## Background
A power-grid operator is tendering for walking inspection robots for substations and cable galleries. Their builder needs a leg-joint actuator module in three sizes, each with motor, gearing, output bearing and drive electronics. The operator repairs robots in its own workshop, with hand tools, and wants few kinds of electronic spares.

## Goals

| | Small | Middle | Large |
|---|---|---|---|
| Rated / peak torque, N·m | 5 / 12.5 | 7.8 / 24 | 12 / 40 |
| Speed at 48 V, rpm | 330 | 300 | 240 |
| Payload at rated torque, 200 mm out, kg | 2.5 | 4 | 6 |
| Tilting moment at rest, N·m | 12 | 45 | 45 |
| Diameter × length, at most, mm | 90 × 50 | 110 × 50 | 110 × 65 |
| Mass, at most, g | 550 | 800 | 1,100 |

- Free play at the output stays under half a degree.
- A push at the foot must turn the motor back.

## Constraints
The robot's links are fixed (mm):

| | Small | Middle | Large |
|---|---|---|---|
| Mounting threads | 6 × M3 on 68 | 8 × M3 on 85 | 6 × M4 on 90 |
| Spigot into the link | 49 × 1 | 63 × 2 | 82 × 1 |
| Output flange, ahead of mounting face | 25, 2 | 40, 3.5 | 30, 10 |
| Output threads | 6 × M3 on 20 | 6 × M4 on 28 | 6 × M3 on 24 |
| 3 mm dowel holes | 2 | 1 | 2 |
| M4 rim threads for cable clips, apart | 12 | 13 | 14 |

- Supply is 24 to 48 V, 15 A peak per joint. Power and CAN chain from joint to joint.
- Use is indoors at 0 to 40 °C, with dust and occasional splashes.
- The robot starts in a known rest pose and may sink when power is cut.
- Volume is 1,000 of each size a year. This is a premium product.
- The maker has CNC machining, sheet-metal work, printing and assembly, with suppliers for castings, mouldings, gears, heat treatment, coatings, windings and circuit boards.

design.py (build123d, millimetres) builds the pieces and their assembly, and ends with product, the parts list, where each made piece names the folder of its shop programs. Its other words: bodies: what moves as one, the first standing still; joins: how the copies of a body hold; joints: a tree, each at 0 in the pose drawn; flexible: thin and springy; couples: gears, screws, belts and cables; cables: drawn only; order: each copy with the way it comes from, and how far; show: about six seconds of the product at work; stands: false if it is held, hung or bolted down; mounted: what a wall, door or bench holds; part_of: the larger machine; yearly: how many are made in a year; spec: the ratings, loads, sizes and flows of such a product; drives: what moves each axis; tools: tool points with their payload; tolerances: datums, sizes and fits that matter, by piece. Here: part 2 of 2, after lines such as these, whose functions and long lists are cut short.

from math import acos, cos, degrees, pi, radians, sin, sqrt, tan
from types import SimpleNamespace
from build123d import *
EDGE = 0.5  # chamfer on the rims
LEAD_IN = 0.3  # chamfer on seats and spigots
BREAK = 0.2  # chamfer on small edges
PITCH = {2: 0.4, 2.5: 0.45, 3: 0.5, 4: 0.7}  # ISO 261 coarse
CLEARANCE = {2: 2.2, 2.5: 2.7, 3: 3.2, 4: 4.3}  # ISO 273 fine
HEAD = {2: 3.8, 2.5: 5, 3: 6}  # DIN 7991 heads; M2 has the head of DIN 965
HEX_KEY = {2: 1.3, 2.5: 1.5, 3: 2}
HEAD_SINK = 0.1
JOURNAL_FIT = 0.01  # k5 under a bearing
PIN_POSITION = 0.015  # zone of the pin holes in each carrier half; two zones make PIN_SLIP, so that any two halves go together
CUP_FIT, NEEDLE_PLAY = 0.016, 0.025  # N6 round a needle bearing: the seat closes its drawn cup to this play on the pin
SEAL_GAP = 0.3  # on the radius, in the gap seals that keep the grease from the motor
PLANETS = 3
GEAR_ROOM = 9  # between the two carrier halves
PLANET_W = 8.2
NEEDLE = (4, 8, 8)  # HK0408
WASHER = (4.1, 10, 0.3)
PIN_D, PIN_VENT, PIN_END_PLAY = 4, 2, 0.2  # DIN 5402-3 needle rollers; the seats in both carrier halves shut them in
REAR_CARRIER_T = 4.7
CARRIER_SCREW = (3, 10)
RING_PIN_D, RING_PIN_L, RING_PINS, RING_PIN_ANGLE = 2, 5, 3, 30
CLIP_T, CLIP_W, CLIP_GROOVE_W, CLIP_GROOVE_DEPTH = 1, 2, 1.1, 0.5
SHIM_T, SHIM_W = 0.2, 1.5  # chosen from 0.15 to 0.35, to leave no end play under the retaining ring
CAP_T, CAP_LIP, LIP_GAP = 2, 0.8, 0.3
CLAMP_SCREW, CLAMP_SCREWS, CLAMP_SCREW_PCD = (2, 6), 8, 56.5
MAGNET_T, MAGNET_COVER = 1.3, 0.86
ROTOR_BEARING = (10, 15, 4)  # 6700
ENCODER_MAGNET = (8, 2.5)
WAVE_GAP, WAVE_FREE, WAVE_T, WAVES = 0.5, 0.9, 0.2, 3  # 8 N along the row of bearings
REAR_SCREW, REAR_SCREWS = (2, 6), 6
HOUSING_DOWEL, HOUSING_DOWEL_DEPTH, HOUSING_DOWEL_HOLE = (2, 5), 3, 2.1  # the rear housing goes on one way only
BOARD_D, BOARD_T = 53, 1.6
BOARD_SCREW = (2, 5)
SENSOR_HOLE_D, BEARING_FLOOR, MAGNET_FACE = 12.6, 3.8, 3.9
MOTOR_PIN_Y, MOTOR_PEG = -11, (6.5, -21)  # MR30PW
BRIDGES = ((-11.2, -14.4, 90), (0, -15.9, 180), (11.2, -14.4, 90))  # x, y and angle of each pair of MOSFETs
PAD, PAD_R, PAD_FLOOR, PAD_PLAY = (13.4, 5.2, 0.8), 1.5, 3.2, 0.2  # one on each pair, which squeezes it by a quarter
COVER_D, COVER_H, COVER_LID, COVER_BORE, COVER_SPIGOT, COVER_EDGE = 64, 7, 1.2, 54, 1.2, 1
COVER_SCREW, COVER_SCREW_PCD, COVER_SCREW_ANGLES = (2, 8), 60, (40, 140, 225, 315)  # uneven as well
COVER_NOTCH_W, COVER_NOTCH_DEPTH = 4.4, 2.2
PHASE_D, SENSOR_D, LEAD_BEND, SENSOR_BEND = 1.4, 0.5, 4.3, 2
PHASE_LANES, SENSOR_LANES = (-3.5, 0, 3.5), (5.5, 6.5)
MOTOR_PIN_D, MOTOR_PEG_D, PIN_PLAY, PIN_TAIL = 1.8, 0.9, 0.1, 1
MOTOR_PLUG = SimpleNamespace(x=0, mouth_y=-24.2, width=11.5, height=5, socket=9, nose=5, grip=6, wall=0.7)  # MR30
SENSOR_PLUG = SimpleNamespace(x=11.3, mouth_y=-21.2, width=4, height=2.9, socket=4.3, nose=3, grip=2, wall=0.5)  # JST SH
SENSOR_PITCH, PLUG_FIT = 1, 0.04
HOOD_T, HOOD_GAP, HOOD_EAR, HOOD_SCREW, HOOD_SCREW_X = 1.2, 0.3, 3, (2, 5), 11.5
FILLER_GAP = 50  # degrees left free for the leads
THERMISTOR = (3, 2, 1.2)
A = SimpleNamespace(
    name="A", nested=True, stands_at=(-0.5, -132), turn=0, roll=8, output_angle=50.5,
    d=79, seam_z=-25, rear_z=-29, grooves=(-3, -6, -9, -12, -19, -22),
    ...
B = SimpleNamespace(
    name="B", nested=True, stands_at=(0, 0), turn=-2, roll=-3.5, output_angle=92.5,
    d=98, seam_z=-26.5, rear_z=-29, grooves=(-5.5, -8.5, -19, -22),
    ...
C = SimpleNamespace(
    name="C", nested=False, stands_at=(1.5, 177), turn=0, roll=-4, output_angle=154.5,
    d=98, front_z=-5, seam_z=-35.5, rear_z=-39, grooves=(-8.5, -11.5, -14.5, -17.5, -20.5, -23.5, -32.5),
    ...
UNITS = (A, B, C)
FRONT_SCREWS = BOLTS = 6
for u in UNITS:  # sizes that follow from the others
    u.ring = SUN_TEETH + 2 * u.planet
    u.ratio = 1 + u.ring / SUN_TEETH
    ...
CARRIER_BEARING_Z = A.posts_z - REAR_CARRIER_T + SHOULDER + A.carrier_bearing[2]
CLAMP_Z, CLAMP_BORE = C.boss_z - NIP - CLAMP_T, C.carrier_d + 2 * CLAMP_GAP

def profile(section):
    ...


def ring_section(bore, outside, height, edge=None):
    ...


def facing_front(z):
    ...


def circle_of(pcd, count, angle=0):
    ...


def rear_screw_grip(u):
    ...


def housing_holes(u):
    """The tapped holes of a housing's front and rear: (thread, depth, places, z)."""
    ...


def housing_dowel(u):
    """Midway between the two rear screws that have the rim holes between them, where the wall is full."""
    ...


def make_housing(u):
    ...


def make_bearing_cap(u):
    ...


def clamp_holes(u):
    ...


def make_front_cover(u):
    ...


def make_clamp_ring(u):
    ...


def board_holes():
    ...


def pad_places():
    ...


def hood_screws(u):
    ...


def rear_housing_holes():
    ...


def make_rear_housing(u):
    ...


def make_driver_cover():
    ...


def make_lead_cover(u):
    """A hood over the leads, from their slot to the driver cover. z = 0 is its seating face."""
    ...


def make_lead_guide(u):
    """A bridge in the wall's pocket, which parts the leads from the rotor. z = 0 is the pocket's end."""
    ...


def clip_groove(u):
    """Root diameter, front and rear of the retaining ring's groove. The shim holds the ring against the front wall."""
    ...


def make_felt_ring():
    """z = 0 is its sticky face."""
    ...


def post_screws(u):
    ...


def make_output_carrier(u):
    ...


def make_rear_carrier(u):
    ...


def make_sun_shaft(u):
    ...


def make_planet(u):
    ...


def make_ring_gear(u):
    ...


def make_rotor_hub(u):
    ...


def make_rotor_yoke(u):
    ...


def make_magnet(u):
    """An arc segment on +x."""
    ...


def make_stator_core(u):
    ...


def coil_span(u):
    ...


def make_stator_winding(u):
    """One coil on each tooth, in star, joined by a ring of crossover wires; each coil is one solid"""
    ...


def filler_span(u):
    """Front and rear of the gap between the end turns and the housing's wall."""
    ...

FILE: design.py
def make_thermal_filler(u):
    (inner, outer), (front, rear) = coil_span(u), filler_span(u)
    with BuildPart() as filler:
        with BuildSketch(Plane.XZ.rotated((0, 0, FILLER_GAP / 2 - 90))):
            with Locations(((inner + outer) / 2, (rear - front) / 2)):
                Rectangle(outer - inner - 1, front - rear)
        revolve(axis=Axis.Z, revolution_arc=360 - FILLER_GAP)
    return filler.part


def make_thermistor():
    with BuildPart() as bead:
        Box(*THERMISTOR)
        fillet(bead.edges().filter_by(Axis.Z), LEAD_IN)
    return bead.part


# ---------------------------------------------------------------- driver
def make_driver_board():
    """It goes in turned over about x, so that its y is the unit's -y."""
    with BuildPart() as board:
        with BuildSketch():
            Circle(BOARD_D / 2)
            with Locations([(x, -y) for x, y in board_holes()]):
                Circle(CLEARANCE[BOARD_SCREW[0]] / 2, mode=Mode.SUBTRACT)
            with Locations([(x, -MOTOR_PIN_Y) for x in PHASE_LANES]):
                Circle((MOTOR_PIN_D + PIN_PLAY) / 2, mode=Mode.SUBTRACT)
            with Locations([(side * MOTOR_PEG[0], -MOTOR_PEG[1]) for side in (-1, 1)]):
                Circle((MOTOR_PEG_D + PIN_PLAY) / 2, mode=Mode.SUBTRACT)
        extrude(amount=BOARD_T)
    return board.part


def make_thermal_pad():
    with BuildPart() as pad:
        with BuildSketch():
            RectangleRounded(PAD[0], PAD[1], PAD_R)
        extrude(amount=PAD[2])
    return pad.part


# ---------------------------------------------------------------- standard parts
def shield_line(bearing, play):
    """Where a bearing's rings part."""
    bore, outside, width = bearing
    land, race = (bore + share * (outside - bore) + 2 * play for share in (0.28, 0.4))
    depth = 2 * LEAD_IN - play
    return [(land, -depth), (race, -depth), (race, depth - width), (land, depth - width)]


def make_inner_ring(bearing):
    (bore, _, width), line = bearing, shield_line(bearing, 0)
    with BuildPart() as ring:
        revolve(profile([(bore, 0, LEAD_IN), (line[0][0], 0), *line, (line[0][0], -width), (bore, -width, LEAD_IN)]), Axis.Z)
    return ring.part


def make_outer_ring(bearing, flange=None):
    """The outer ring with its two shields or seals."""
    (bore, outside, width), line = bearing, shield_line(bearing, 0.03)
    lip, land = line[0][0], outside - 0.3 * (outside - bore)
    rear = [(outside, flange[1] - width), (flange[0], flange[1] - width), (flange[0], -width)] if flange else [(outside, -width, LEAD_IN)]
    with BuildPart() as ring:
        revolve(profile([(lip, -LEAD_IN), (land, -LEAD_IN), (land, 0), (outside, 0, LEAD_IN), *rear,
                         (land, -width), (land, LEAD_IN - width), (lip, LEAD_IN - width), *line[::-1]]), Axis.Z)
    return ring.part


def make_ring(bore, outside, height, edge=None):
    with BuildPart() as ring:
        revolve(profile(ring_section(bore, outside, height, edge)), Axis.Z)
    return ring.part


def make_pin(d, length, edge):
    with BuildPart() as pin:
        Cylinder(d / 2, length, align=(Align.CENTER, Align.CENTER, Align.MIN))
        chamfer(pin.edges().filter_by(GeomType.CIRCLE), edge)
    return pin.part


def make_shim(u):
    return make_ring(u.bearing[0] + 0.1, u.bearing[0] + 2 * SHIM_W, SHIM_T)


def plug_face(plug):
    """The plane of a socket's mouth, facing out of it. z = 0 is the board's rear face."""
    return Plane((plug.x, plug.mouth_y, -plug.height / 2), x_dir=(1, 0, 0), z_dir=(0, -1, 0))


def plug_nose(plug, fit=0):
    """Two cut corners let it in one way only. The contacts are left out"""
    with BuildSketch() as sketch:
        Rectangle(plug.width - 2 * plug.wall + fit, plug.height - 2 * plug.wall + fit)
        chamfer(vertices().group_by(Axis.X)[0], plug.wall)
    return sketch.sketch


def make_socket(plug):
    with BuildPart() as socket:
        with BuildSketch(plug_face(plug)):
            Rectangle(plug.width, plug.height)
        extrude(amount=-plug.socket)
        with BuildSketch(plug_face(plug)):
            add(plug_nose(plug))
        extrude(amount=-plug.nose, mode=Mode.SUBTRACT)
    return socket.part


def make_motor_socket():
    """Its three pins and two pegs go through the board."""
    back, middle, tail = MOTOR_PLUG.mouth_y + MOTOR_PLUG.socket, MOTOR_PLUG.height / 2, BOARD_T + PIN_TAIL
    with BuildPart() as socket:
        add(make_socket(MOTOR_PLUG))
        with BuildSketch(facing_front(-middle)):
            with Locations([(x, (back + MOTOR_PIN_Y) / 2) for x in PHASE_LANES]):
                Rectangle(MOTOR_PIN_D + BREAK, MOTOR_PIN_Y - back + MOTOR_PIN_D + BREAK)
        extrude(amount=MOTOR_PIN_D / 2, both=True)
        with BuildSketch(facing_front(-middle)):
            with Locations([(x, MOTOR_PIN_Y) for x in PHASE_LANES]):
                Circle(MOTOR_PIN_D / 2)
        extrude(amount=middle + tail)
        with BuildSketch():
            with Locations((0, MOTOR_PEG[1])):
                Rectangle(2 * MOTOR_PEG[0] + MOTOR_PIN_D, MOTOR_PIN_D)
        extrude(amount=-MOTOR_PLUG.wall)
        with BuildSketch():
            with Locations([(side * MOTOR_PEG[0], MOTOR_PEG[1]) for side in (-1, 1)]):
                Circle(MOTOR_PEG_D / 2)
        extrude(amount=tail)
    return socket.part


def make_plug(plug):
    with BuildPart() as body:
        with BuildSketch(plug_face(plug)):
            RectangleRounded(plug.width, plug.height, plug.wall)
        extrude(amount=plug.grip)
        with BuildSketch(plug_face(plug)):
            add(plug_nose(plug, PLUG_FIT))
        extrude(amount=-plug.nose)
    return body.part


def make_retaining_ring(u):
    root = clip_groove(u)[0]
    with BuildPart() as ring:
        with BuildSketch():
            Circle(root / 2 + CLIP_W)
            Circle(root / 2, mode=Mode.SUBTRACT)
            with Locations((root / 2, 0)):
                Rectangle(3 * CLIP_W, CLIP_W, mode=Mode.SUBTRACT)
        extrude(amount=CLIP_T)
    return ring.part


def make_wave_washer():
    """Drawn at its free height, which is more than its gap."""
    inner, outer, rise = SENSOR_HOLE_D / 2, ROTOR_BEARING[1] / 2 - LEAD_IN, WAVE_FREE - WAVE_T
    with BuildPart() as wave:
        for k in range(9):
            with BuildSketch(Plane.XZ.rotated((0, 0, 360 / WAVES * k / 8))):
                with Locations(((inner + outer) / 2, WAVE_T / 2 + rise * sin(pi * k / 8) ** 2)):
                    Rectangle(outer - inner, WAVE_T)
        loft()
    with BuildPart() as washer:
        with PolarLocations(0, WAVES):
            add(wave.part)
    return washer.part


def make_countersunk_screw(thread, length):
    head, cone = HEAD[thread], (HEAD[thread] - thread) / 2
    with BuildPart() as screw:
        revolve(profile([(0, 0), (head, 0), (thread, -cone), (thread, -length, thread / 10), (0, -length)]), Axis.Z)
        with BuildSketch():
            RegularPolygon(HEX_KEY[thread] / 2, 6, major_radius=False)
        extrude(amount=-0.45 * thread, mode=Mode.SUBTRACT)
    return screw.part


def make_cap_screw(thread, length):
    head = 1.9 * thread
    with BuildPart() as screw:
        revolve(profile([(0, thread), (head, thread, thread / 12), (head, 0), (thread, 0), (thread, -length, thread / 8), (0, -length)]), Axis.Z)
        with BuildSketch(facing_front(thread)):
            RegularPolygon(0.375 * thread, 6, major_radius=False)
        extrude(amount=-0.55 * thread, mode=Mode.SUBTRACT)
    return screw.part


# ---------------------------------------------------------------- places
FLIP = Rot(180, 0, 0)


def fixed(u, z=0, at=(0, 0)):
    """A place on the housing."""
    return Pos(*u.stands_at, u.d / 2) * Rot(0, 0, u.turn) * Rot(90, 0, 0) * Rot(0, 0, u.roll) * Pos(*at, z)


def on_output(u, z=0, at=(0, 0)):
    return fixed(u) * Rot(0, 0, u.output_angle) * Pos(*at, z)


def on_rotor(u, z=0):
    return fixed(u, z) * Rot(0, 0, u.rotor_angle)


def on_pins(u, z):
    return [on_output(u, z, at) for at in circle_of(u.pin_pcd, PLANETS)]


def on_planets(u, width):
    """Each planet is turned so that it meshes with the ring."""
    places = on_pins(u, u.gears_z - (GEAR_ROOM - width) / 2)
    angles = [u.output_angle + 360 * k / PLANETS for k in range(PLANETS)]
    return [place * Rot(0, 0, a * (1 - u.ring / u.planet) - u.output_angle) for place, a in zip(places, angles)]


def on_yoke(u):
    return on_rotor(u, u.yoke_z) * (Location() if u.nested else FLIP)


def front_screws(u):
    z = (u.cap_z if u.nested else 0) - HEAD_SINK
    return [fixed(u, z, at) for at in circle_of(u.front_screw_pcd, FRONT_SCREWS, u.front_screw_angle)]


def thermistor_at(u):
    """Place and depth of the bead, which lies on the end turn of the coil beside the phase leads."""
    x, half = sum(SENSOR_LANES) / 2, THERMISTOR[2] / 2
    if u.nested:
        return (x, -sqrt((sum(coil_span(u)) / 2) ** 2 - x ** 2)), u.stack_z + u.end_turn + half
    return (x, u.lead_way_y), u.stack_z - u.stack - u.end_turn - half


if __name__ == "__main__":
    def each(make, units=UNITS):
        return {u.name: make(u) for u in units}

    def magnets(u):
        magnet = make_magnet(u)
        return [on_rotor(u, u.stack_z) * Rot(0, 0, 360 * k / u.poles) * magnet for k in range(u.poles)]

    planet = each(make_planet)
    front_screw = each(lambda u: make_countersunk_screw(*u.front_screw))
    carrier_screw, rear_screw = make_countersunk_screw(*CARRIER_SCREW), make_countersunk_screw(*REAR_SCREW)
    board_screw, cover_screw = make_cap_screw(*BOARD_SCREW), make_cap_screw(*COVER_SCREW)
    planet_pin, short_pin, ring_pin = make_pin(PIN_D, A.pin_l, 0.4), make_pin(PIN_D, C.pin_l, 0.4), make_pin(RING_PIN_D, RING_PIN_L, BREAK)
    needles = make_ring(NEEDLE[0] + NEEDLE_PLAY, NEEDLE[1], NEEDLE[2], LEAD_IN)
    washer, felt_ring = make_ring(*WASHER), make_felt_ring()
    rotor_inner, rotor_outer, wave_washer = make_inner_ring(ROTOR_BEARING), make_outer_ring(ROTOR_BEARING), make_wave_washer()
    encoder_magnet, thermistor, housing_pin = make_pin(*ENCODER_MAGNET, BREAK), make_thermistor(), make_pin(*HOUSING_DOWEL, BREAK)
    clamp_screw, hood_screw = make_countersunk_screw(*CLAMP_SCREW), make_cap_screw(*HOOD_SCREW)
    motor_socket, sensor_socket, motor_plug, sensor_plug = make_motor_socket(), make_socket(SENSOR_PLUG), make_plug(MOTOR_PLUG), make_plug(SENSOR_PLUG)
    board, pad, driver_cover = make_driver_board(), make_thermal_pad(), make_driver_cover()

    assembly = Compound(children=[
        fixed(A) * make_housing(A),  # Housing A-1
        fixed(A, A.cap_z) * make_bearing_cap(A),  # Bearing cap A-1
        fixed(A, A.bay_z) * make_rear_housing(A),  # Rear housing A-1
        fixed(A, A.rear_z) * make_lead_cover(A),  # Lead cover A-1
        fixed(A, A.step_z) * make_lead_guide(A),  # Lead guide A-1
        fixed(A, A.ring_z) * make_ring_gear(A),  # Ring gear A-1
        fixed(A, A.stack_z) * make_stator_core(A),  # Stator core A-1
        fixed(A, A.stack_z) * make_stator_winding(A),  # Stator winding A-1
        fixed(A, filler_span(A)[0]) * make_thermal_filler(A),  # Thermal filler A-1
        on_output(A) * make_output_carrier(A),  # Output carrier A-1
        on_output(A, A.posts_z) * make_rear_carrier(A),  # Rear carrier A-1
        on_output(A, A.bearing_z + SHIM_T) * make_retaining_ring(A),  # Retaining ring A-1
        on_output(A, A.bearing_z + SHIM_T) * make_shim(A),  # Shim A-1
        on_rotor(A, A.sun_z) * make_sun_shaft(A),  # Sun shaft A-1
        on_rotor(A, A.hub_z) * make_rotor_hub(A),  # Rotor hub A-1
        on_yoke(A) * make_rotor_yoke(A),  # Rotor yoke A-1
        fixed(A, A.bearing_z) * make_outer_ring(A.bearing),  # Output bearing A outer-1
        on_output(A, A.bearing_z) * make_inner_ring(A.bearing),  # Output bearing A inner-1
        on_output(A, A.pilot_z) * make_outer_ring(A.pilot, A.pilot_flange),  # Pilot bearing A outer-1
        on_rotor(A, A.pilot_z) * make_inner_ring(A.pilot),  # Pilot bearing A inner-1
        fixed(A, CARRIER_BEARING_Z) * make_outer_ring(A.carrier_bearing),  # Carrier bearing A outer-1
        on_output(A, CARRIER_BEARING_Z) * make_inner_ring(A.carrier_bearing),  # Carrier bearing A inner-1
        *[place * planet["A"] for place in on_planets(A, PLANET_W)],  # Planet A
        *magnets(A),  # Magnet A
        *[place * front_screw["A"] for place in front_screws(A)],  # Front screw A

        fixed(B) * make_housing(B),  # Housing B-1
        fixed(B, B.cap_z) * make_bearing_cap(B),  # Bearing cap B-1
        fixed(B, B.bay_z) * make_rear_housing(B),  # Rear housing B-1
        fixed(B, B.rear_z) * make_lead_cover(B),  # Lead cover B-1
        fixed(B, B.step_z) * make_lead_guide(B),  # Lead guide B-1
        fixed(B, B.ring_z) * make_ring_gear(B),  # Ring gear B-1
        fixed(B, B.stack_z) * make_stator_core(B),  # Stator core B-1
        fixed(B, B.stack_z) * make_stator_winding(B),  # Stator winding B-1
        fixed(B, filler_span(B)[0]) * make_thermal_filler(B),  # Thermal filler B-1
        on_output(B) * make_output_carrier(B),  # Output carrier B-1
        on_output(B, B.posts_z) * make_rear_carrier(B),  # Rear carrier B-1
        on_output(B, B.bearing_z + SHIM_T) * make_retaining_ring(B),  # Retaining ring B-1
        on_output(B, B.bearing_z + SHIM_T) * make_shim(B),  # Shim B-1
        on_rotor(B, B.sun_z) * make_sun_shaft(B),  # Sun shaft B-1
        on_rotor(B, B.hub_z) * make_rotor_hub(B),  # Rotor hub B-1
        on_yoke(B) * make_rotor_yoke(B),  # Rotor yoke B-1
        fixed(B, B.bearing_z) * make_outer_ring(B.bearing),  # Output bearing B outer-1
        on_output(B, B.bearing_z) * make_inner_ring(B.bearing),  # Output bearing B inner-1
        on_output(B, B.pilot_z) * make_outer_ring(B.pilot),  # Pilot bearing B outer-1
        on_rotor(B, B.pilot_z) * make_inner_ring(B.pilot),  # Pilot bearing B inner-1
        *[place * planet["B"] for place in on_planets(B, PLANET_W)],  # Planet B
        *magnets(B),  # Magnet B
        *[place * front_screw["B"] for place in front_screws(B)],  # Front screw B

        fixed(C) * make_housing(C),  # Housing C-1
        fixed(C) * make_front_cover(C),  # Front cover C-1
        fixed(C, CLAMP_Z) * FLIP * make_clamp_ring(C),  # Clamp ring C-1
        fixed(C, C.bay_z) * make_rear_housing(C),  # Rear housing C-1
        fixed(C, C.rear_z) * make_lead_cover(C),  # Lead cover C-1
        fixed(C, C.ring_z) * make_ring_gear(C),  # Ring gear C-1
        fixed(C, C.stack_z) * make_stator_core(C),  # Stator core C-1
        fixed(C, C.stack_z) * make_stator_winding(C),  # Stator winding C-1
        fixed(C, filler_span(C)[0]) * make_thermal_filler(C),  # Thermal filler C-1
        on_output(C) * make_output_carrier(C),  # Output carrier C-1
        on_output(C, C.posts_z) * make_rear_carrier(C),  # Rear carrier C-1
        on_output(C, C.bearing_z + SHIM_T) * make_retaining_ring(C),  # Retaining ring C-1
        on_output(C, C.bearing_z + SHIM_T) * make_shim(C),  # Shim C-1
        on_rotor(C, C.sun_z) * make_sun_shaft(C),  # Sun shaft C-1
        on_rotor(C, C.hub_z) * make_rotor_hub(C),  # Rotor hub C-1
        on_yoke(C) * make_rotor_yoke(C),  # Rotor yoke C-1
        fixed(C, C.bearing_z) * make_outer_ring(C.bearing),  # Output bearing C outer-1
        on_output(C, C.bearing_z) * make_inner_ring(C.bearing),  # Output bearing C inner-1
        on_output(C, C.pilot_z) * make_outer_ring(C.pilot, C.pilot_flange),  # Pilot bearing C outer-1
        on_rotor(C, C.pilot_z) * make_inner_ring(C.pilot),  # Pilot bearing C inner-1
        *[place * planet["C"] for place in on_planets(C, PLANET_W)],  # Planet C
        *magnets(C),  # Magnet C
        *[place * front_screw["C"] for place in front_screws(C)],  # Front screw C
        *[fixed(C, CLAMP_Z + HEAD_SINK, at) * FLIP * clamp_screw for at in clamp_holes(C)[2]],  # Clamp screw C

        *[place * planet_pin for u in (A, B) for place in on_pins(u, u.gears_z + u.pin_seat - u.pin_l)],  # Planet pin
        *[place * short_pin for place in on_pins(C, C.gears_z + C.pin_seat - C.pin_l)],  # Planet pin C
        *[fixed(u, u.cap_z - CAP_LIP) * felt_ring for u in (B, C)],  # Felt ring
        *[place * needles for u in UNITS for place in on_planets(u, NEEDLE[2])],  # Needle bearing
        *[place * washer for u in UNITS for z in (u.gears_z, u.posts_z + WASHER[2]) for place in on_pins(u, z)],  # Thrust washer
        *[on_output(u, u.posts_z - REAR_CARRIER_T + HEAD_SINK, at) * FLIP * carrier_screw for u in UNITS for at in post_screws(u)],  # Carrier screw
        *[fixed(u, u.ring_pin_z, at) * ring_pin for u in UNITS for at in circle_of(u.ring_d, RING_PINS, RING_PIN_ANGLE)],  # Ring pin
        *[fixed(u, u.seam_z + HOUSING_DOWEL_DEPTH, housing_dowel(u)) * FLIP * housing_pin for u in UNITS],  # Housing dowel
        *[on_rotor(u, u.hub_end_z) * encoder_magnet for u in UNITS],  # Encoder magnet
        *[on_rotor(u, u.rotor_bearing_z) * rotor_inner for u in UNITS],  # Rotor bearing inner
        *[fixed(u, u.rotor_bearing_z) * rotor_outer for u in UNITS],  # Rotor bearing outer
        *[fixed(u, u.bay_z + BEARING_FLOOR) * wave_washer for u in UNITS],  # Wave washer
        *[fixed(u, z, at) * thermistor for u in UNITS for at, z in [thermistor_at(u)]],  # Thermistor
        *[fixed(u, u.seam_z - rear_screw_grip(u), at) * FLIP * rear_screw for u in UNITS for at in housing_holes(u).rear[2]],  # Rear screw
        *[fixed(u, u.bay_z + PAD_FLOOR - PAD[2]) * place * pad for u in UNITS for place in pad_places()],  # Thermal pad
        *[fixed(u, u.bay_z + BOARD_T) * FLIP * board for u in UNITS],  # Driver board
        *[fixed(u, u.bay_z) * motor_socket for u in UNITS],  # Motor socket
        *[fixed(u, u.bay_z) * sensor_socket for u in UNITS],  # Sensor socket
        *[fixed(u, u.bay_z) * motor_plug for u in UNITS],  # Motor plug
        *[fixed(u, u.bay_z) * sensor_plug for u in UNITS],  # Sensor plug
        *[fixed(u, u.bay_z, at) * FLIP * board_screw for u in UNITS for at in board_holes()],  # Board screw
        *[fixed(u, u.bay_z) * driver_cover for u in UNITS],  # Driver cover
        *[fixed(u, u.bay_z - COVER_H + COVER_NOTCH_DEPTH, at) * FLIP * cover_screw for u in UNITS for at in rear_housing_holes().cover[2]],  # Cover screw
        *[fixed(u, u.rear_z - HOOD_EAR, at) * FLIP * hood_screw for u in UNITS for at in hood_screws(u)],  # Lead cover screw
    ])


# ---------------------------------------------------------------- the product
BLUE, STEEL, BLACK = "#33568c aluminium", "steel", "blackened steel"
AL_6061, AL_7075 = "aluminium 6061-T6", "aluminium 7075-T6"
GEAR_STEEL = "case-hardening steel 16MnCr5"
RING_STEEL = "alloy steel 42CrMo4"


def spot(place):
    return [round(v, 4) for v in place.position]


def way(u, direction=(0, 0, 1)):
    return [round(v, 6) for v in (fixed(u) * Pos(*direction)).position - fixed(u).position]


def own(u, name, count=1):
    """The copies of a piece that only this unit has."""
    return [f"{name.format(u.name)}-{k + 1}" for k in range(count)]


def shared(u, name, count=1):
    """This unit's copies of a piece that all three have."""
    return [f"{name}-{UNITS.index(u) * count + k + 1}" for k in range(count)]


def copies(u):
    one = lambda name: own(u, name)[0]
    rings = lambda name: SimpleNamespace(inner=one(name + " inner"), outer=one(name + " outer"))
    return SimpleNamespace(
        housing=one("Housing {}"), front=one("Bearing cap {}" if u.nested else "Front cover {}"), rear=one("Rear housing {}"),
        ring=one("Ring gear {}"), core=one("Stator core {}"), winding=one("Stator winding {}"), filler=one("Thermal filler {}"),
        carrier=one("Output carrier {}"), rear_carrier=one("Rear carrier {}"), clip=one("Retaining ring {}"), shim=one("Shim {}"),
        hood=one("Lead cover {}"), guides=own(u, "Lead guide {}", u.nested), clamp=one("Clamp ring {}"), clamp_screws=own(u, "Clamp screw {}", CLAMP_SCREWS),
        sun=one("Sun shaft {}"), hub=one("Rotor hub {}"), yoke=one("Rotor yoke {}"),
        output_bearing=rings("Output bearing {}"), pilot=rings("Pilot bearing {}"), carrier_bearing=rings("Carrier bearing {}"),
        rotor_bearing=SimpleNamespace(inner=shared(u, "Rotor bearing inner")[0], outer=shared(u, "Rotor bearing outer")[0]),
        planets=own(u, "Planet {}", PLANETS), magnets=own(u, "Magnet {}", u.poles), front_screws=own(u, "Front screw {}", FRONT_SCREWS),
        pins=shared(u, "Planet pin", PLANETS) if u.nested else own(u, "Planet pin {}", PLANETS),
        felts={"B": ["Felt ring-1"], "C": ["Felt ring-2"]}.get(u.name, []),
        needles=shared(u, "Needle bearing", PLANETS), washers=shared(u, "Thrust washer", 2 * PLANETS),
        carrier_screws=shared(u, "Carrier screw", PLANETS), ring_pins=shared(u, "Ring pin", RING_PINS),
        rear_screws=shared(u, "Rear screw", REAR_SCREWS), board_screws=shared(u, "Board screw", len(board_holes())),
        cover_screws=shared(u, "Cover screw", len(COVER_SCREW_ANGLES)), hood_screws=shared(u, "Lead cover screw", len(hood_screws(u))),
        pads=shared(u, "Thermal pad", len(BRIDGES)),
        sockets=shared(u, "Motor socket") + shared(u, "Sensor socket"), plugs=shared(u, "Motor plug") + shared(u, "Sensor plug"),
        **{key: shared(u, name)[0] for key, name in dict(dowel="Housing dowel", encoder="Encoder magnet", wave="Wave washer", thermistor="Thermistor",
                                                         board="Driver board", cover="Driver cover").items()})


def made(name, material, finish):
    return {name: {"folder": name.lower().replace(" ", "_"), "material": material, "finish": finish}}


# The leg's tilting moment goes to the housing by the output bearings alone. In B and C the crossed rollers take 57 N m at rest;
# in A two ball bearings 14.5 apart take 13.8 N m. The rotor's two bearings carry only the rotor.
BEARINGS = {(4, 9, 4): ("ball bearing 684ZZ", 1), (10, 15, 4): ("ball bearing 6700-2RS", 1.9),
            (30, 37, 4): ("ball bearing 6706-2RS", 7.6), (40, 51, 5): ("crossed roller bearing CRBT405A", 26.5)}  # name and grams
FLANGED = {(4, 9, 4): ("flanged ball bearing F684ZZ", 1.1), (5, 10, 4): ("flanged ball bearing MF105ZZ", 1.4)}


def bought_bearing(name, size, flange=None):
    kind, grams = (FLANGED if flange else BEARINGS)[size]
    text = "{} {} x {} x {}".format(kind, *size)
    return {f"{name} {ring}": {"bought": text, "material": "bearing steel 100Cr6", "finish": STEEL, "grams": round(grams * share, 1)}
            for ring, share in (("inner", 0.35), ("outer", 0.65))}


def bought_screw(thread, length):
    return {"bought": f"countersunk socket screw M{thread}x{length}, head {HEAD[thread]}, with a locking patch",
            "material": "bolt steel 23MnB4", "finish": BLACK,
            "threads": [{"male": True, "d": thread, "pitch": PITCH[thread], "from": [0, 0, (thread - HEAD[thread]) / 2], "to": [0, 0, -length]}]}


def unit_pieces(u):
    n = u.name
    stator = f"wound motor stator {u.stator_d} x {u.stator_bore} x {u.stack}, {u.slots} slots, three phases, 48 V"
    core_grams, copper_grams = {"A": (81, 40), "B": (105, 63), "C": (158, 72)}[n]
    pieces = {
        **made(f"Housing {n}", AL_6061, BLUE), **made(f"Bearing cap {n}" if u.nested else f"Front cover {n}", AL_6061, BLUE),
        **made(f"Rear housing {n}", AL_6061, BLUE),
        **made(f"Output carrier {n}", AL_7075, "aluminium" if u is B else BLUE),
        **made(f"Rear carrier {n}", AL_7075, "aluminium"), **made(f"Rotor hub {n}", AL_7075, "aluminium"),
        **made(f"Sun shaft {n}", GEAR_STEEL, STEEL), **made(f"Planet {n}", GEAR_STEEL, STEEL), **made(f"Ring gear {n}", RING_STEEL, STEEL),
        **made(f"Rotor yoke {n}", "mild steel S235", "zinc steel"),
        f"Stator core {n}": {"bought": stator, "material": "silicon steel", "finish": "#2f6b45 paint", "grams": core_grams},
        f"Stator winding {n}": {"bought": stator, "material": "copper", "finish": "copper", "grams": copper_grams},
        f"Magnet {n}": {"bought": f"arc magnet N45SH {MAGNET_T} x {u.stack} for a {u.poles}-pole rotor", "material": "neodymium", "finish": "nickel",
                        "grams": round(7.5e-3 * MAGNET_COVER * pi * (u.magnet_bore + MAGNET_T) / u.poles * MAGNET_T * u.stack, 2)},
        f"Thermal filler {n}": {"bought": "thermally conductive silicone potting compound", "material": "silicone", "finish": "grey rubber"},
        f"Front screw {n}": bought_screw(*u.front_screw),
        **made(f"Lead cover {n}", "PA12", "black plastic"),
        # a light ring without lugs, whose section differs a little from maker to maker
        f"Retaining ring {n}": {"bought": f"snap ring (circlip) for a {u.bearing[0]} mm shaft, {CLIP_T} thick",
                                "material": "spring steel", "finish": BLACK, "flexible": True},
        f"Shim {n}": {"bought": f"shim washer {u.bearing[0]} x {u.bearing[0] + 2 * SHIM_W:g} x {SHIM_T}", "material": "spring steel", "finish": STEEL},
        **bought_bearing(f"Output bearing {n}", u.bearing), **bought_bearing(f"Pilot bearing {n}", u.pilot, u.pilot_flange)}
    if u.carrier_bearing:
        pieces |= bought_bearing(f"Carrier bearing {n}", u.carrier_bearing)
    if u.nested:
        return pieces | made(f"Lead guide {n}", "PA12", "black plastic")
    return pieces | made(f"Clamp ring {n}", AL_7075, "aluminium") | {f"Clamp screw {n}": bought_screw(*CLAMP_SCREW)}

def unit_tolerances(u):
    """The pin holes of each carrier half are reamed in one set-up, and measured from the face on which the halves meet."""
    def half(face_z, round_d, round_z, hole_z):
        face = [-(u.post_pcd + CLEARANCE[CARRIER_SCREW[0]]) / 2 - EDGE, 0, face_z]
        holes = [[round(x, 3), round(y, 3), hole_z] for x, y in circle_of(u.pin_pcd, PLANETS)]
        return {"general": "ISO 2768-mK", "datums": [face, [0, round_d / 2, round_z], holes[0]],
                "features": [{"at": at, "size": "H7", "position": PIN_POSITION, "ra": 0.8} for at in holes]}

    register = u.carrier_bearing[0] + JOURNAL_FIT if u.carrier_bearing else u.nose_d + 2 * SEAL_GAP
    return {f"Output carrier {u.name}": half(u.posts_z, u.journal, u.bearing_z - u.bearing[2] / 2, u.gears_z + u.pin_seat / 2),
            f"Rear carrier {u.name}": half(0, register, -REAR_CARRIER_T / 2, -u.pin_seat / 2)}


def unit_bodies(u):
    c = copies(u)
    second = [c.carrier_bearing.inner] if u.carrier_bearing else []
    return {f"output {u.name}": [c.carrier, c.rear_carrier, c.clip, c.shim, *c.pins, *c.washers, *c.carrier_screws,
                                 c.output_bearing.inner, c.pilot.outer, *second],
            f"rotor {u.name}": [c.sun, c.hub, c.yoke, c.encoder, *c.magnets, c.pilot.inner, c.rotor_bearing.inner],
            **{f"planet {u.name}{k + 1}": [c.planets[k], c.needles[k]] for k in range(PLANETS)}}


def unit_joins(u):
    c = copies(u)
    wall = c.housing if u.nested else c.rear
    # The sun, the yoke and the ring gear go in with retaining compound as well.
    pressed = [(c.ring, c.housing), (c.sun, c.hub), (c.yoke, c.hub), (c.dowel, c.housing), (c.rotor_bearing.inner, c.hub),
               (c.output_bearing.outer, c.housing if u.nested else c.front), (c.output_bearing.inner, c.carrier),
               *([(c.carrier_bearing.inner, c.rear_carrier)] if u.carrier_bearing else []),
               *((pin, c.carrier) for pin in c.pins), *zip(c.needles, c.planets), *zip(c.plugs, c.sockets)]
    # Epoxy holds the motor's parts, and retaining compound the pilot bearing and the ring pins.
    glued = [(c.core, wall), (c.thermistor, c.winding), (c.encoder, c.hub), *((magnet, c.yoke) for magnet in c.magnets),
             (c.pilot.outer, c.carrier), *((pin, other) for pin in c.ring_pins for other in (c.housing, c.ring)),
             *((guide, c.housing) for guide in c.guides), (c.filler, wall), *((pad, c.rear) for pad in c.pads), *((felt, c.front) for felt in c.felts)]
    return [[*pair, "press"] for pair in pressed] + [[*pair, "glue"] for pair in glued] + [[socket, c.board, "solder"] for socket in c.sockets]


def unit_joints(u):
    hinge = lambda name, on, place: {"name": name, "type": "hinge", "on": on, "moves": name, "at": spot(place), "axis": way(u)}
    return [hinge(f"output {u.name}", "housings", fixed(u, u.bearing_z - u.bearing[2] / 2)),
            hinge(f"rotor {u.name}", "housings", fixed(u, u.rotor_bearing_z - ROTOR_BEARING[2] / 2)),
            *(hinge(f"planet {u.name}{k + 1}", f"output {u.name}", place) for k, place in enumerate(on_pins(u, u.gears_z - GEAR_ROOM / 2)))]


def unit_couples(u):
    c, output = copies(u), f"output {u.name}"
    return [{"follows": f"rotor {u.name}", "drive": output, "ratio": u.ratio, "between": [c.sun, c.planets[0]], "planet": True},
            *({"follows": f"planet {u.name}{k + 1}", "drive": output, "ratio": -u.ring / u.planet, "between": [planet, c.ring], "planet": True}
              for k, planet in enumerate(c.planets))]


def lead(u, x, start, plug, pin_x, d, bend, finish):
    """One wire from the winding to its plug: straight to the rear through the slot, and inward under the lead cover."""
    y, z = start
    outward, inward, back = (0, -1, 0), (0, 1, 0), (0, 0, -1)
    level = u.bay_z - plug.height / 2
    if u.nested:  # over the rotor's open edge, and behind the lead guide
        wall = -sqrt(u.lead_r ** 2 - x ** 2)
        points = [(x, y, z, outward), (x, wall + LEAD_BEND, z, outward), (x, wall, z - LEAD_BEND, back)]
    else:
        wall, points = y, [(x, y, z, back)]
    points += [(x, wall, level + bend, back), (x, wall + bend, level, inward), (pin_x, plug.mouth_y - plug.grip, level, inward)]
    return {"d": d, "finish": finish, "through": [["housings", spot(fixed(u, z, (x, y))), way(u, along)] for x, y, z, along in points]}


def unit_cables(u):
    inner, ((bead_x, bead_y), bead_z) = coil_span(u)[0], thermistor_at(u)
    if u.nested:
        starts = [(-sqrt((inner + 2) ** 2 - x ** 2), u.stack_z + u.end_turn + PHASE_D / 2) for x in PHASE_LANES]
        bead = (bead_y - THERMISTOR[1] / 2, bead_z)
    else:
        starts = [(-sqrt(u.lead_r ** 2 - x ** 2), u.stack_z - u.stack - u.end_turn) for x in PHASE_LANES]
        bead = (bead_y, bead_z - THERMISTOR[2] / 2)
    return [*(lead(u, x, start, MOTOR_PLUG, x, PHASE_D, LEAD_BEND, f"{colour} plastic")
              for x, start, colour in zip(PHASE_LANES, starts, ("red", "yellow", "black"))),
            *(lead(u, x, bead, SENSOR_PLUG, SENSOR_PLUG.x + side * SENSOR_PITCH / 2, SENSOR_D, SENSOR_BEND, "white plastic")
              for x, side in zip(SENSOR_LANES, (-1, 1)))]


def unit_order(u):
    c, n = copies(u), u.name
    put = lambda what, side, travel=30: {"put": what, "from": way(u, side), "travel": travel}
    first = lambda *what: {"put": list(what)}
    group = lambda name, *steps: {"group": f"{name} {n}", "steps": list(steps)}
    built = lambda name: [f"@{name} {n}"]
    both = lambda bearing: [bearing.outer, bearing.inner]
    front, rear = (0, 0, 1), (0, 0, -1)
    stator_side = rear if u.nested else front
    stator = [group("stator", first(c.core, c.winding), put([c.thermistor], front if u.nested else rear)),
              put(built("stator"), stator_side, 40), {"put": [c.filler], "in_place": "poured"}]
    planets = [step for k in range(PLANETS) for step in (
        group(f"planet {k + 1}", first(c.planets[k]), put([c.needles[k]], rear)), put(built(f"planet {k + 1}"), rear))]
    rear_carrier = [put([c.rear_carrier], rear)]
    if u.carrier_bearing:
        rear_carrier = [group("rear carrier", first(c.rear_carrier), put(both(c.carrier_bearing), front)), put(built("rear carrier"), rear)]
    carrier = [first(c.carrier), put(both(c.pilot), rear), put(c.pins, rear)]
    gears = [put(c.washers[:PLANETS], rear), *planets, put(c.washers[PLANETS:], rear), *rear_carrier, put(c.carrier_screws, rear)]
    bearing = [put(both(c.output_bearing), front), put([c.shim], front), put([c.clip], front)]
    cover = [first(c.front), *(put([felt], rear) for felt in c.felts)]
    open_side = front if u.nested else rear
    rotor = group("rotor", first(c.hub), put([c.sun], front, 40), put([c.yoke], open_side), put(c.magnets, open_side), put(both(c.rotor_bearing), rear))
    if u.nested:
        unit = [put(c.ring_pins, rear), put([c.ring], rear), *stator, put(c.guides, rear), group("carrier", *carrier, *gears),
                put(built("carrier"), rear, 45), *bearing, group("cap", *cover), put(built("cap"), front), put(c.front_screws, front),
                rotor, put(built("rotor"), rear, 50), group("rear housing", first(c.rear), put([c.wave], front))]
    else:
        unit = [put(c.ring_pins, front), put([c.ring], front),
                group("front cover", *cover, group("carrier", *carrier, *bearing), put(built("carrier"), rear, 45),
                      put([c.clamp], rear), put(c.clamp_screws, rear), *gears),
                put(built("front cover"), front, 40), put(c.front_screws, front),
                group("rear housing", first(c.rear), put([c.wave], front), *stator, rotor, put(built("rotor"), front, 50))]
    return [group("actuator", first(c.housing), put([c.dowel], rear), *unit, put(built("rear housing"), rear, 50), put(c.rear_screws, rear),
                  put([c.encoder], rear), put(c.pads, rear), group("driver", first(c.board), put(c.sockets, rear)), put(built("driver"), rear),
                  put(c.board_screws, rear), put(c.plugs, (0, -1, 0), 6), put([c.cover], rear), put(c.cover_screws, rear),
                  put([c.hood], rear), put(c.hood_screws, rear)),
            {"put": built("actuator"), "from": [0, 0, 1], "travel": 120}]


def gathered(of):
    return [item for u in UNITS for item in of(u)]


product = {
    "name": "Flat planetary robot joint actuators, three sizes",
    "yearly": 1000,
    "part_of": "legged robot",
    "stands": False,
    "mounted": [copies(u).housing for u in UNITS],
    "pieces": {
        **unit_pieces(A), **unit_pieces(B), **unit_pieces(C),
        **made("Driver cover", AL_6061, BLUE), **made("Driver board", "FR4", "green plastic"),  # lacquered, but for its contacts and the half-bridges' tops
        **made("Thermal pad", "silicone", "grey rubber"),  # cut from ceramic-filled gap pad of 3 W/mK
        **made("Felt ring", "felt", "black felt"),
        **bought_bearing("Rotor bearing", ROTOR_BEARING),
        # Each pin stands fast in the carrier, and is the inner race of its planet's needle bearing
        **{name: {"bought": f"DIN 5402-3 needle roller {PIN_D} x {u.pin_l} G2, hardened and ground", "material": "bearing steel 100Cr6", "finish": STEEL}
           for name, u in (("Planet pin", A), ("Planet pin C", C))},
        "Needle bearing": {"bought": "drawn-cup needle bearing HK0408 4 x 8 x 8", "material": "bearing steel 100Cr6", "finish": STEEL, "grams": 1.6},
        "Thrust washer": {"bought": "hardened thrust washer 4 x 10 x 0.3", "material": "spring steel", "finish": STEEL},
        "Ring pin": {"bought": f"ISO2338 {RING_PIN_D}x{RING_PIN_L}"},
        "Housing dowel": {"bought": "ISO2338 {}x{}".format(*HOUSING_DOWEL)},
        "Motor socket": {"bought": "three-pin socket MR30PW-M, 15 A, 30 A peak", "material": "brass", "finish": "yellow plastic", "grams": 1.5},
        "Motor plug": {"bought": "three-pin plug MR30-FB, 15 A, 30 A peak", "material": "PA6", "finish": "yellow plastic", "grams": 1.2},
        "Sensor socket": {"bought": "two-pin socket JST SM02B-SRSS-TB", "material": "brass", "finish": "white plastic", "grams": 0.1},
        "Sensor plug": {"bought": "two-pin plug JST SHR-02V-S", "material": "PA6", "finish": "white plastic", "grams": 0.1},
        "Wave washer": {"bought": "wave washer for a 15 mm bearing bore, three waves", "material": "spring steel", "finish": STEEL, "flexible": True},
        "Encoder magnet": {"bought": "diametrically magnetised disc magnet 8 x 2.5", "material": "neodymium", "finish": "nickel", "grams": 0.9},
        "Thermistor": {"bought": "NTC thermistor 10k, with two leads", "material": "epoxy", "finish": "black plastic"},
        "Carrier screw": bought_screw(*CARRIER_SCREW),
        "Rear screw": bought_screw(*REAR_SCREW),
        # The board's and the covers' screws go in with threadlocker, which is no piece here
        "Board screw": {"bought": "ISO4762 M{}x{}".format(*BOARD_SCREW)},
        "Cover screw": {"bought": "ISO4762 M{}x{}".format(*COVER_SCREW), "finish": BLACK},
        "Lead cover screw": {"bought": "ISO4762 M{}x{}".format(*HOOD_SCREW), "finish": BLACK}},
    "bodies": {"housings": [copies(u).housing for u in UNITS], **unit_bodies(A), **unit_bodies(B), **unit_bodies(C)},
    "tolerances": {**unit_tolerances(A), **unit_tolerances(B), **unit_tolerances(C)},
    "joins": gathered(unit_joins),
    "joints": gathered(unit_joints),
    "couples": gathered(unit_couples),
    "drives": [{"joint": f"output {u.name}", "by": [copies(u).core, copies(u).yoke], "rated": u.rated, "peak": u.peak,
                "speed": 6 * u.rpm, "brake": False} for u in UNITS],
    "tools": [{"on": copies(u).carrier, "at": spot(fixed(u, u.flange_z)), "payload_kg": u.payload} for u in UNITS],
    # Each unit is wired alike.
    # VBUS: 24 to 48 V from the robot, which fuses each chain at 15 A and precharges it, in at one XT30 socket and on to the next unit from the other.
    # Of three drivers in a chain, each draws 5 A at most until the robot lends it more over CAN; their limits add up to 15 A.
    # A cap closes each power or bus socket that is left empty.
    # +3V3: from VBUS by the step-down converter on the driver, 0.2 A, for the controller, the encoder and the CAN transceiver.
    # Motor: three half-bridges of 80 V, 2.6 milliohm MOSFETs, 10 A rms and 30 A peak, by the MR30 plug and three 20 AWG PTFE leads.
    # Winding thermistor: an analogue input of the controller, by the JST SH plug and the white pair. A second NTC lies on the bridges.
    # Encoder: on the driver, facing the magnet in the rotor, on SPI; it needs no cable. It tells the output's angle within
    # one turn of the rotor, so the robot is switched on in its rest pose, as with other joints of this kind.
    # There is no brake or fan. The robot's stop button opens VBUS, and a CAN timeout turns the bridges off.
    # If braking lifts VBUS to 52 V, the controller's comparator shorts the winding through the low-side MOSFETs, and the
    # energy stays in the motor. A 5 kW suppressor holds VBUS near 60 V until then, and takes the spikes of plugging in.
    "cables": gathered(unit_cables),
    # The magnets go in a comb. The rotor is let in on a rod that is screwed into the sun, and the encoder magnet follows
    # once the rod is out; comb and rod are tools, and aren't drawn
    "order": gathered(unit_order),
    "show": [{"move": {"output A": 120, "output B": -90, "output C": 60}, "seconds": 1.5},
             {"move": {"output A": -60, "output B": 90, "output C": -90}, "seconds": 1.5},
             {"move": {"output A": 360, "output B": 360, "output C": 360}, "seconds": 3}],
    "spec": {"grams": sum(u.grams for u in UNITS),
             "volts": 48,
             "mates": gathered(lambda u: [[copies(u).housing, f"PCD {u.mount_pcd}"], [copies(u).carrier, f"PCD {u.bolt_pcd}"]]),
             "loads": [{"joint": f"output {u.name}", "newton_metres": u.peak} for u in UNITS]},
}
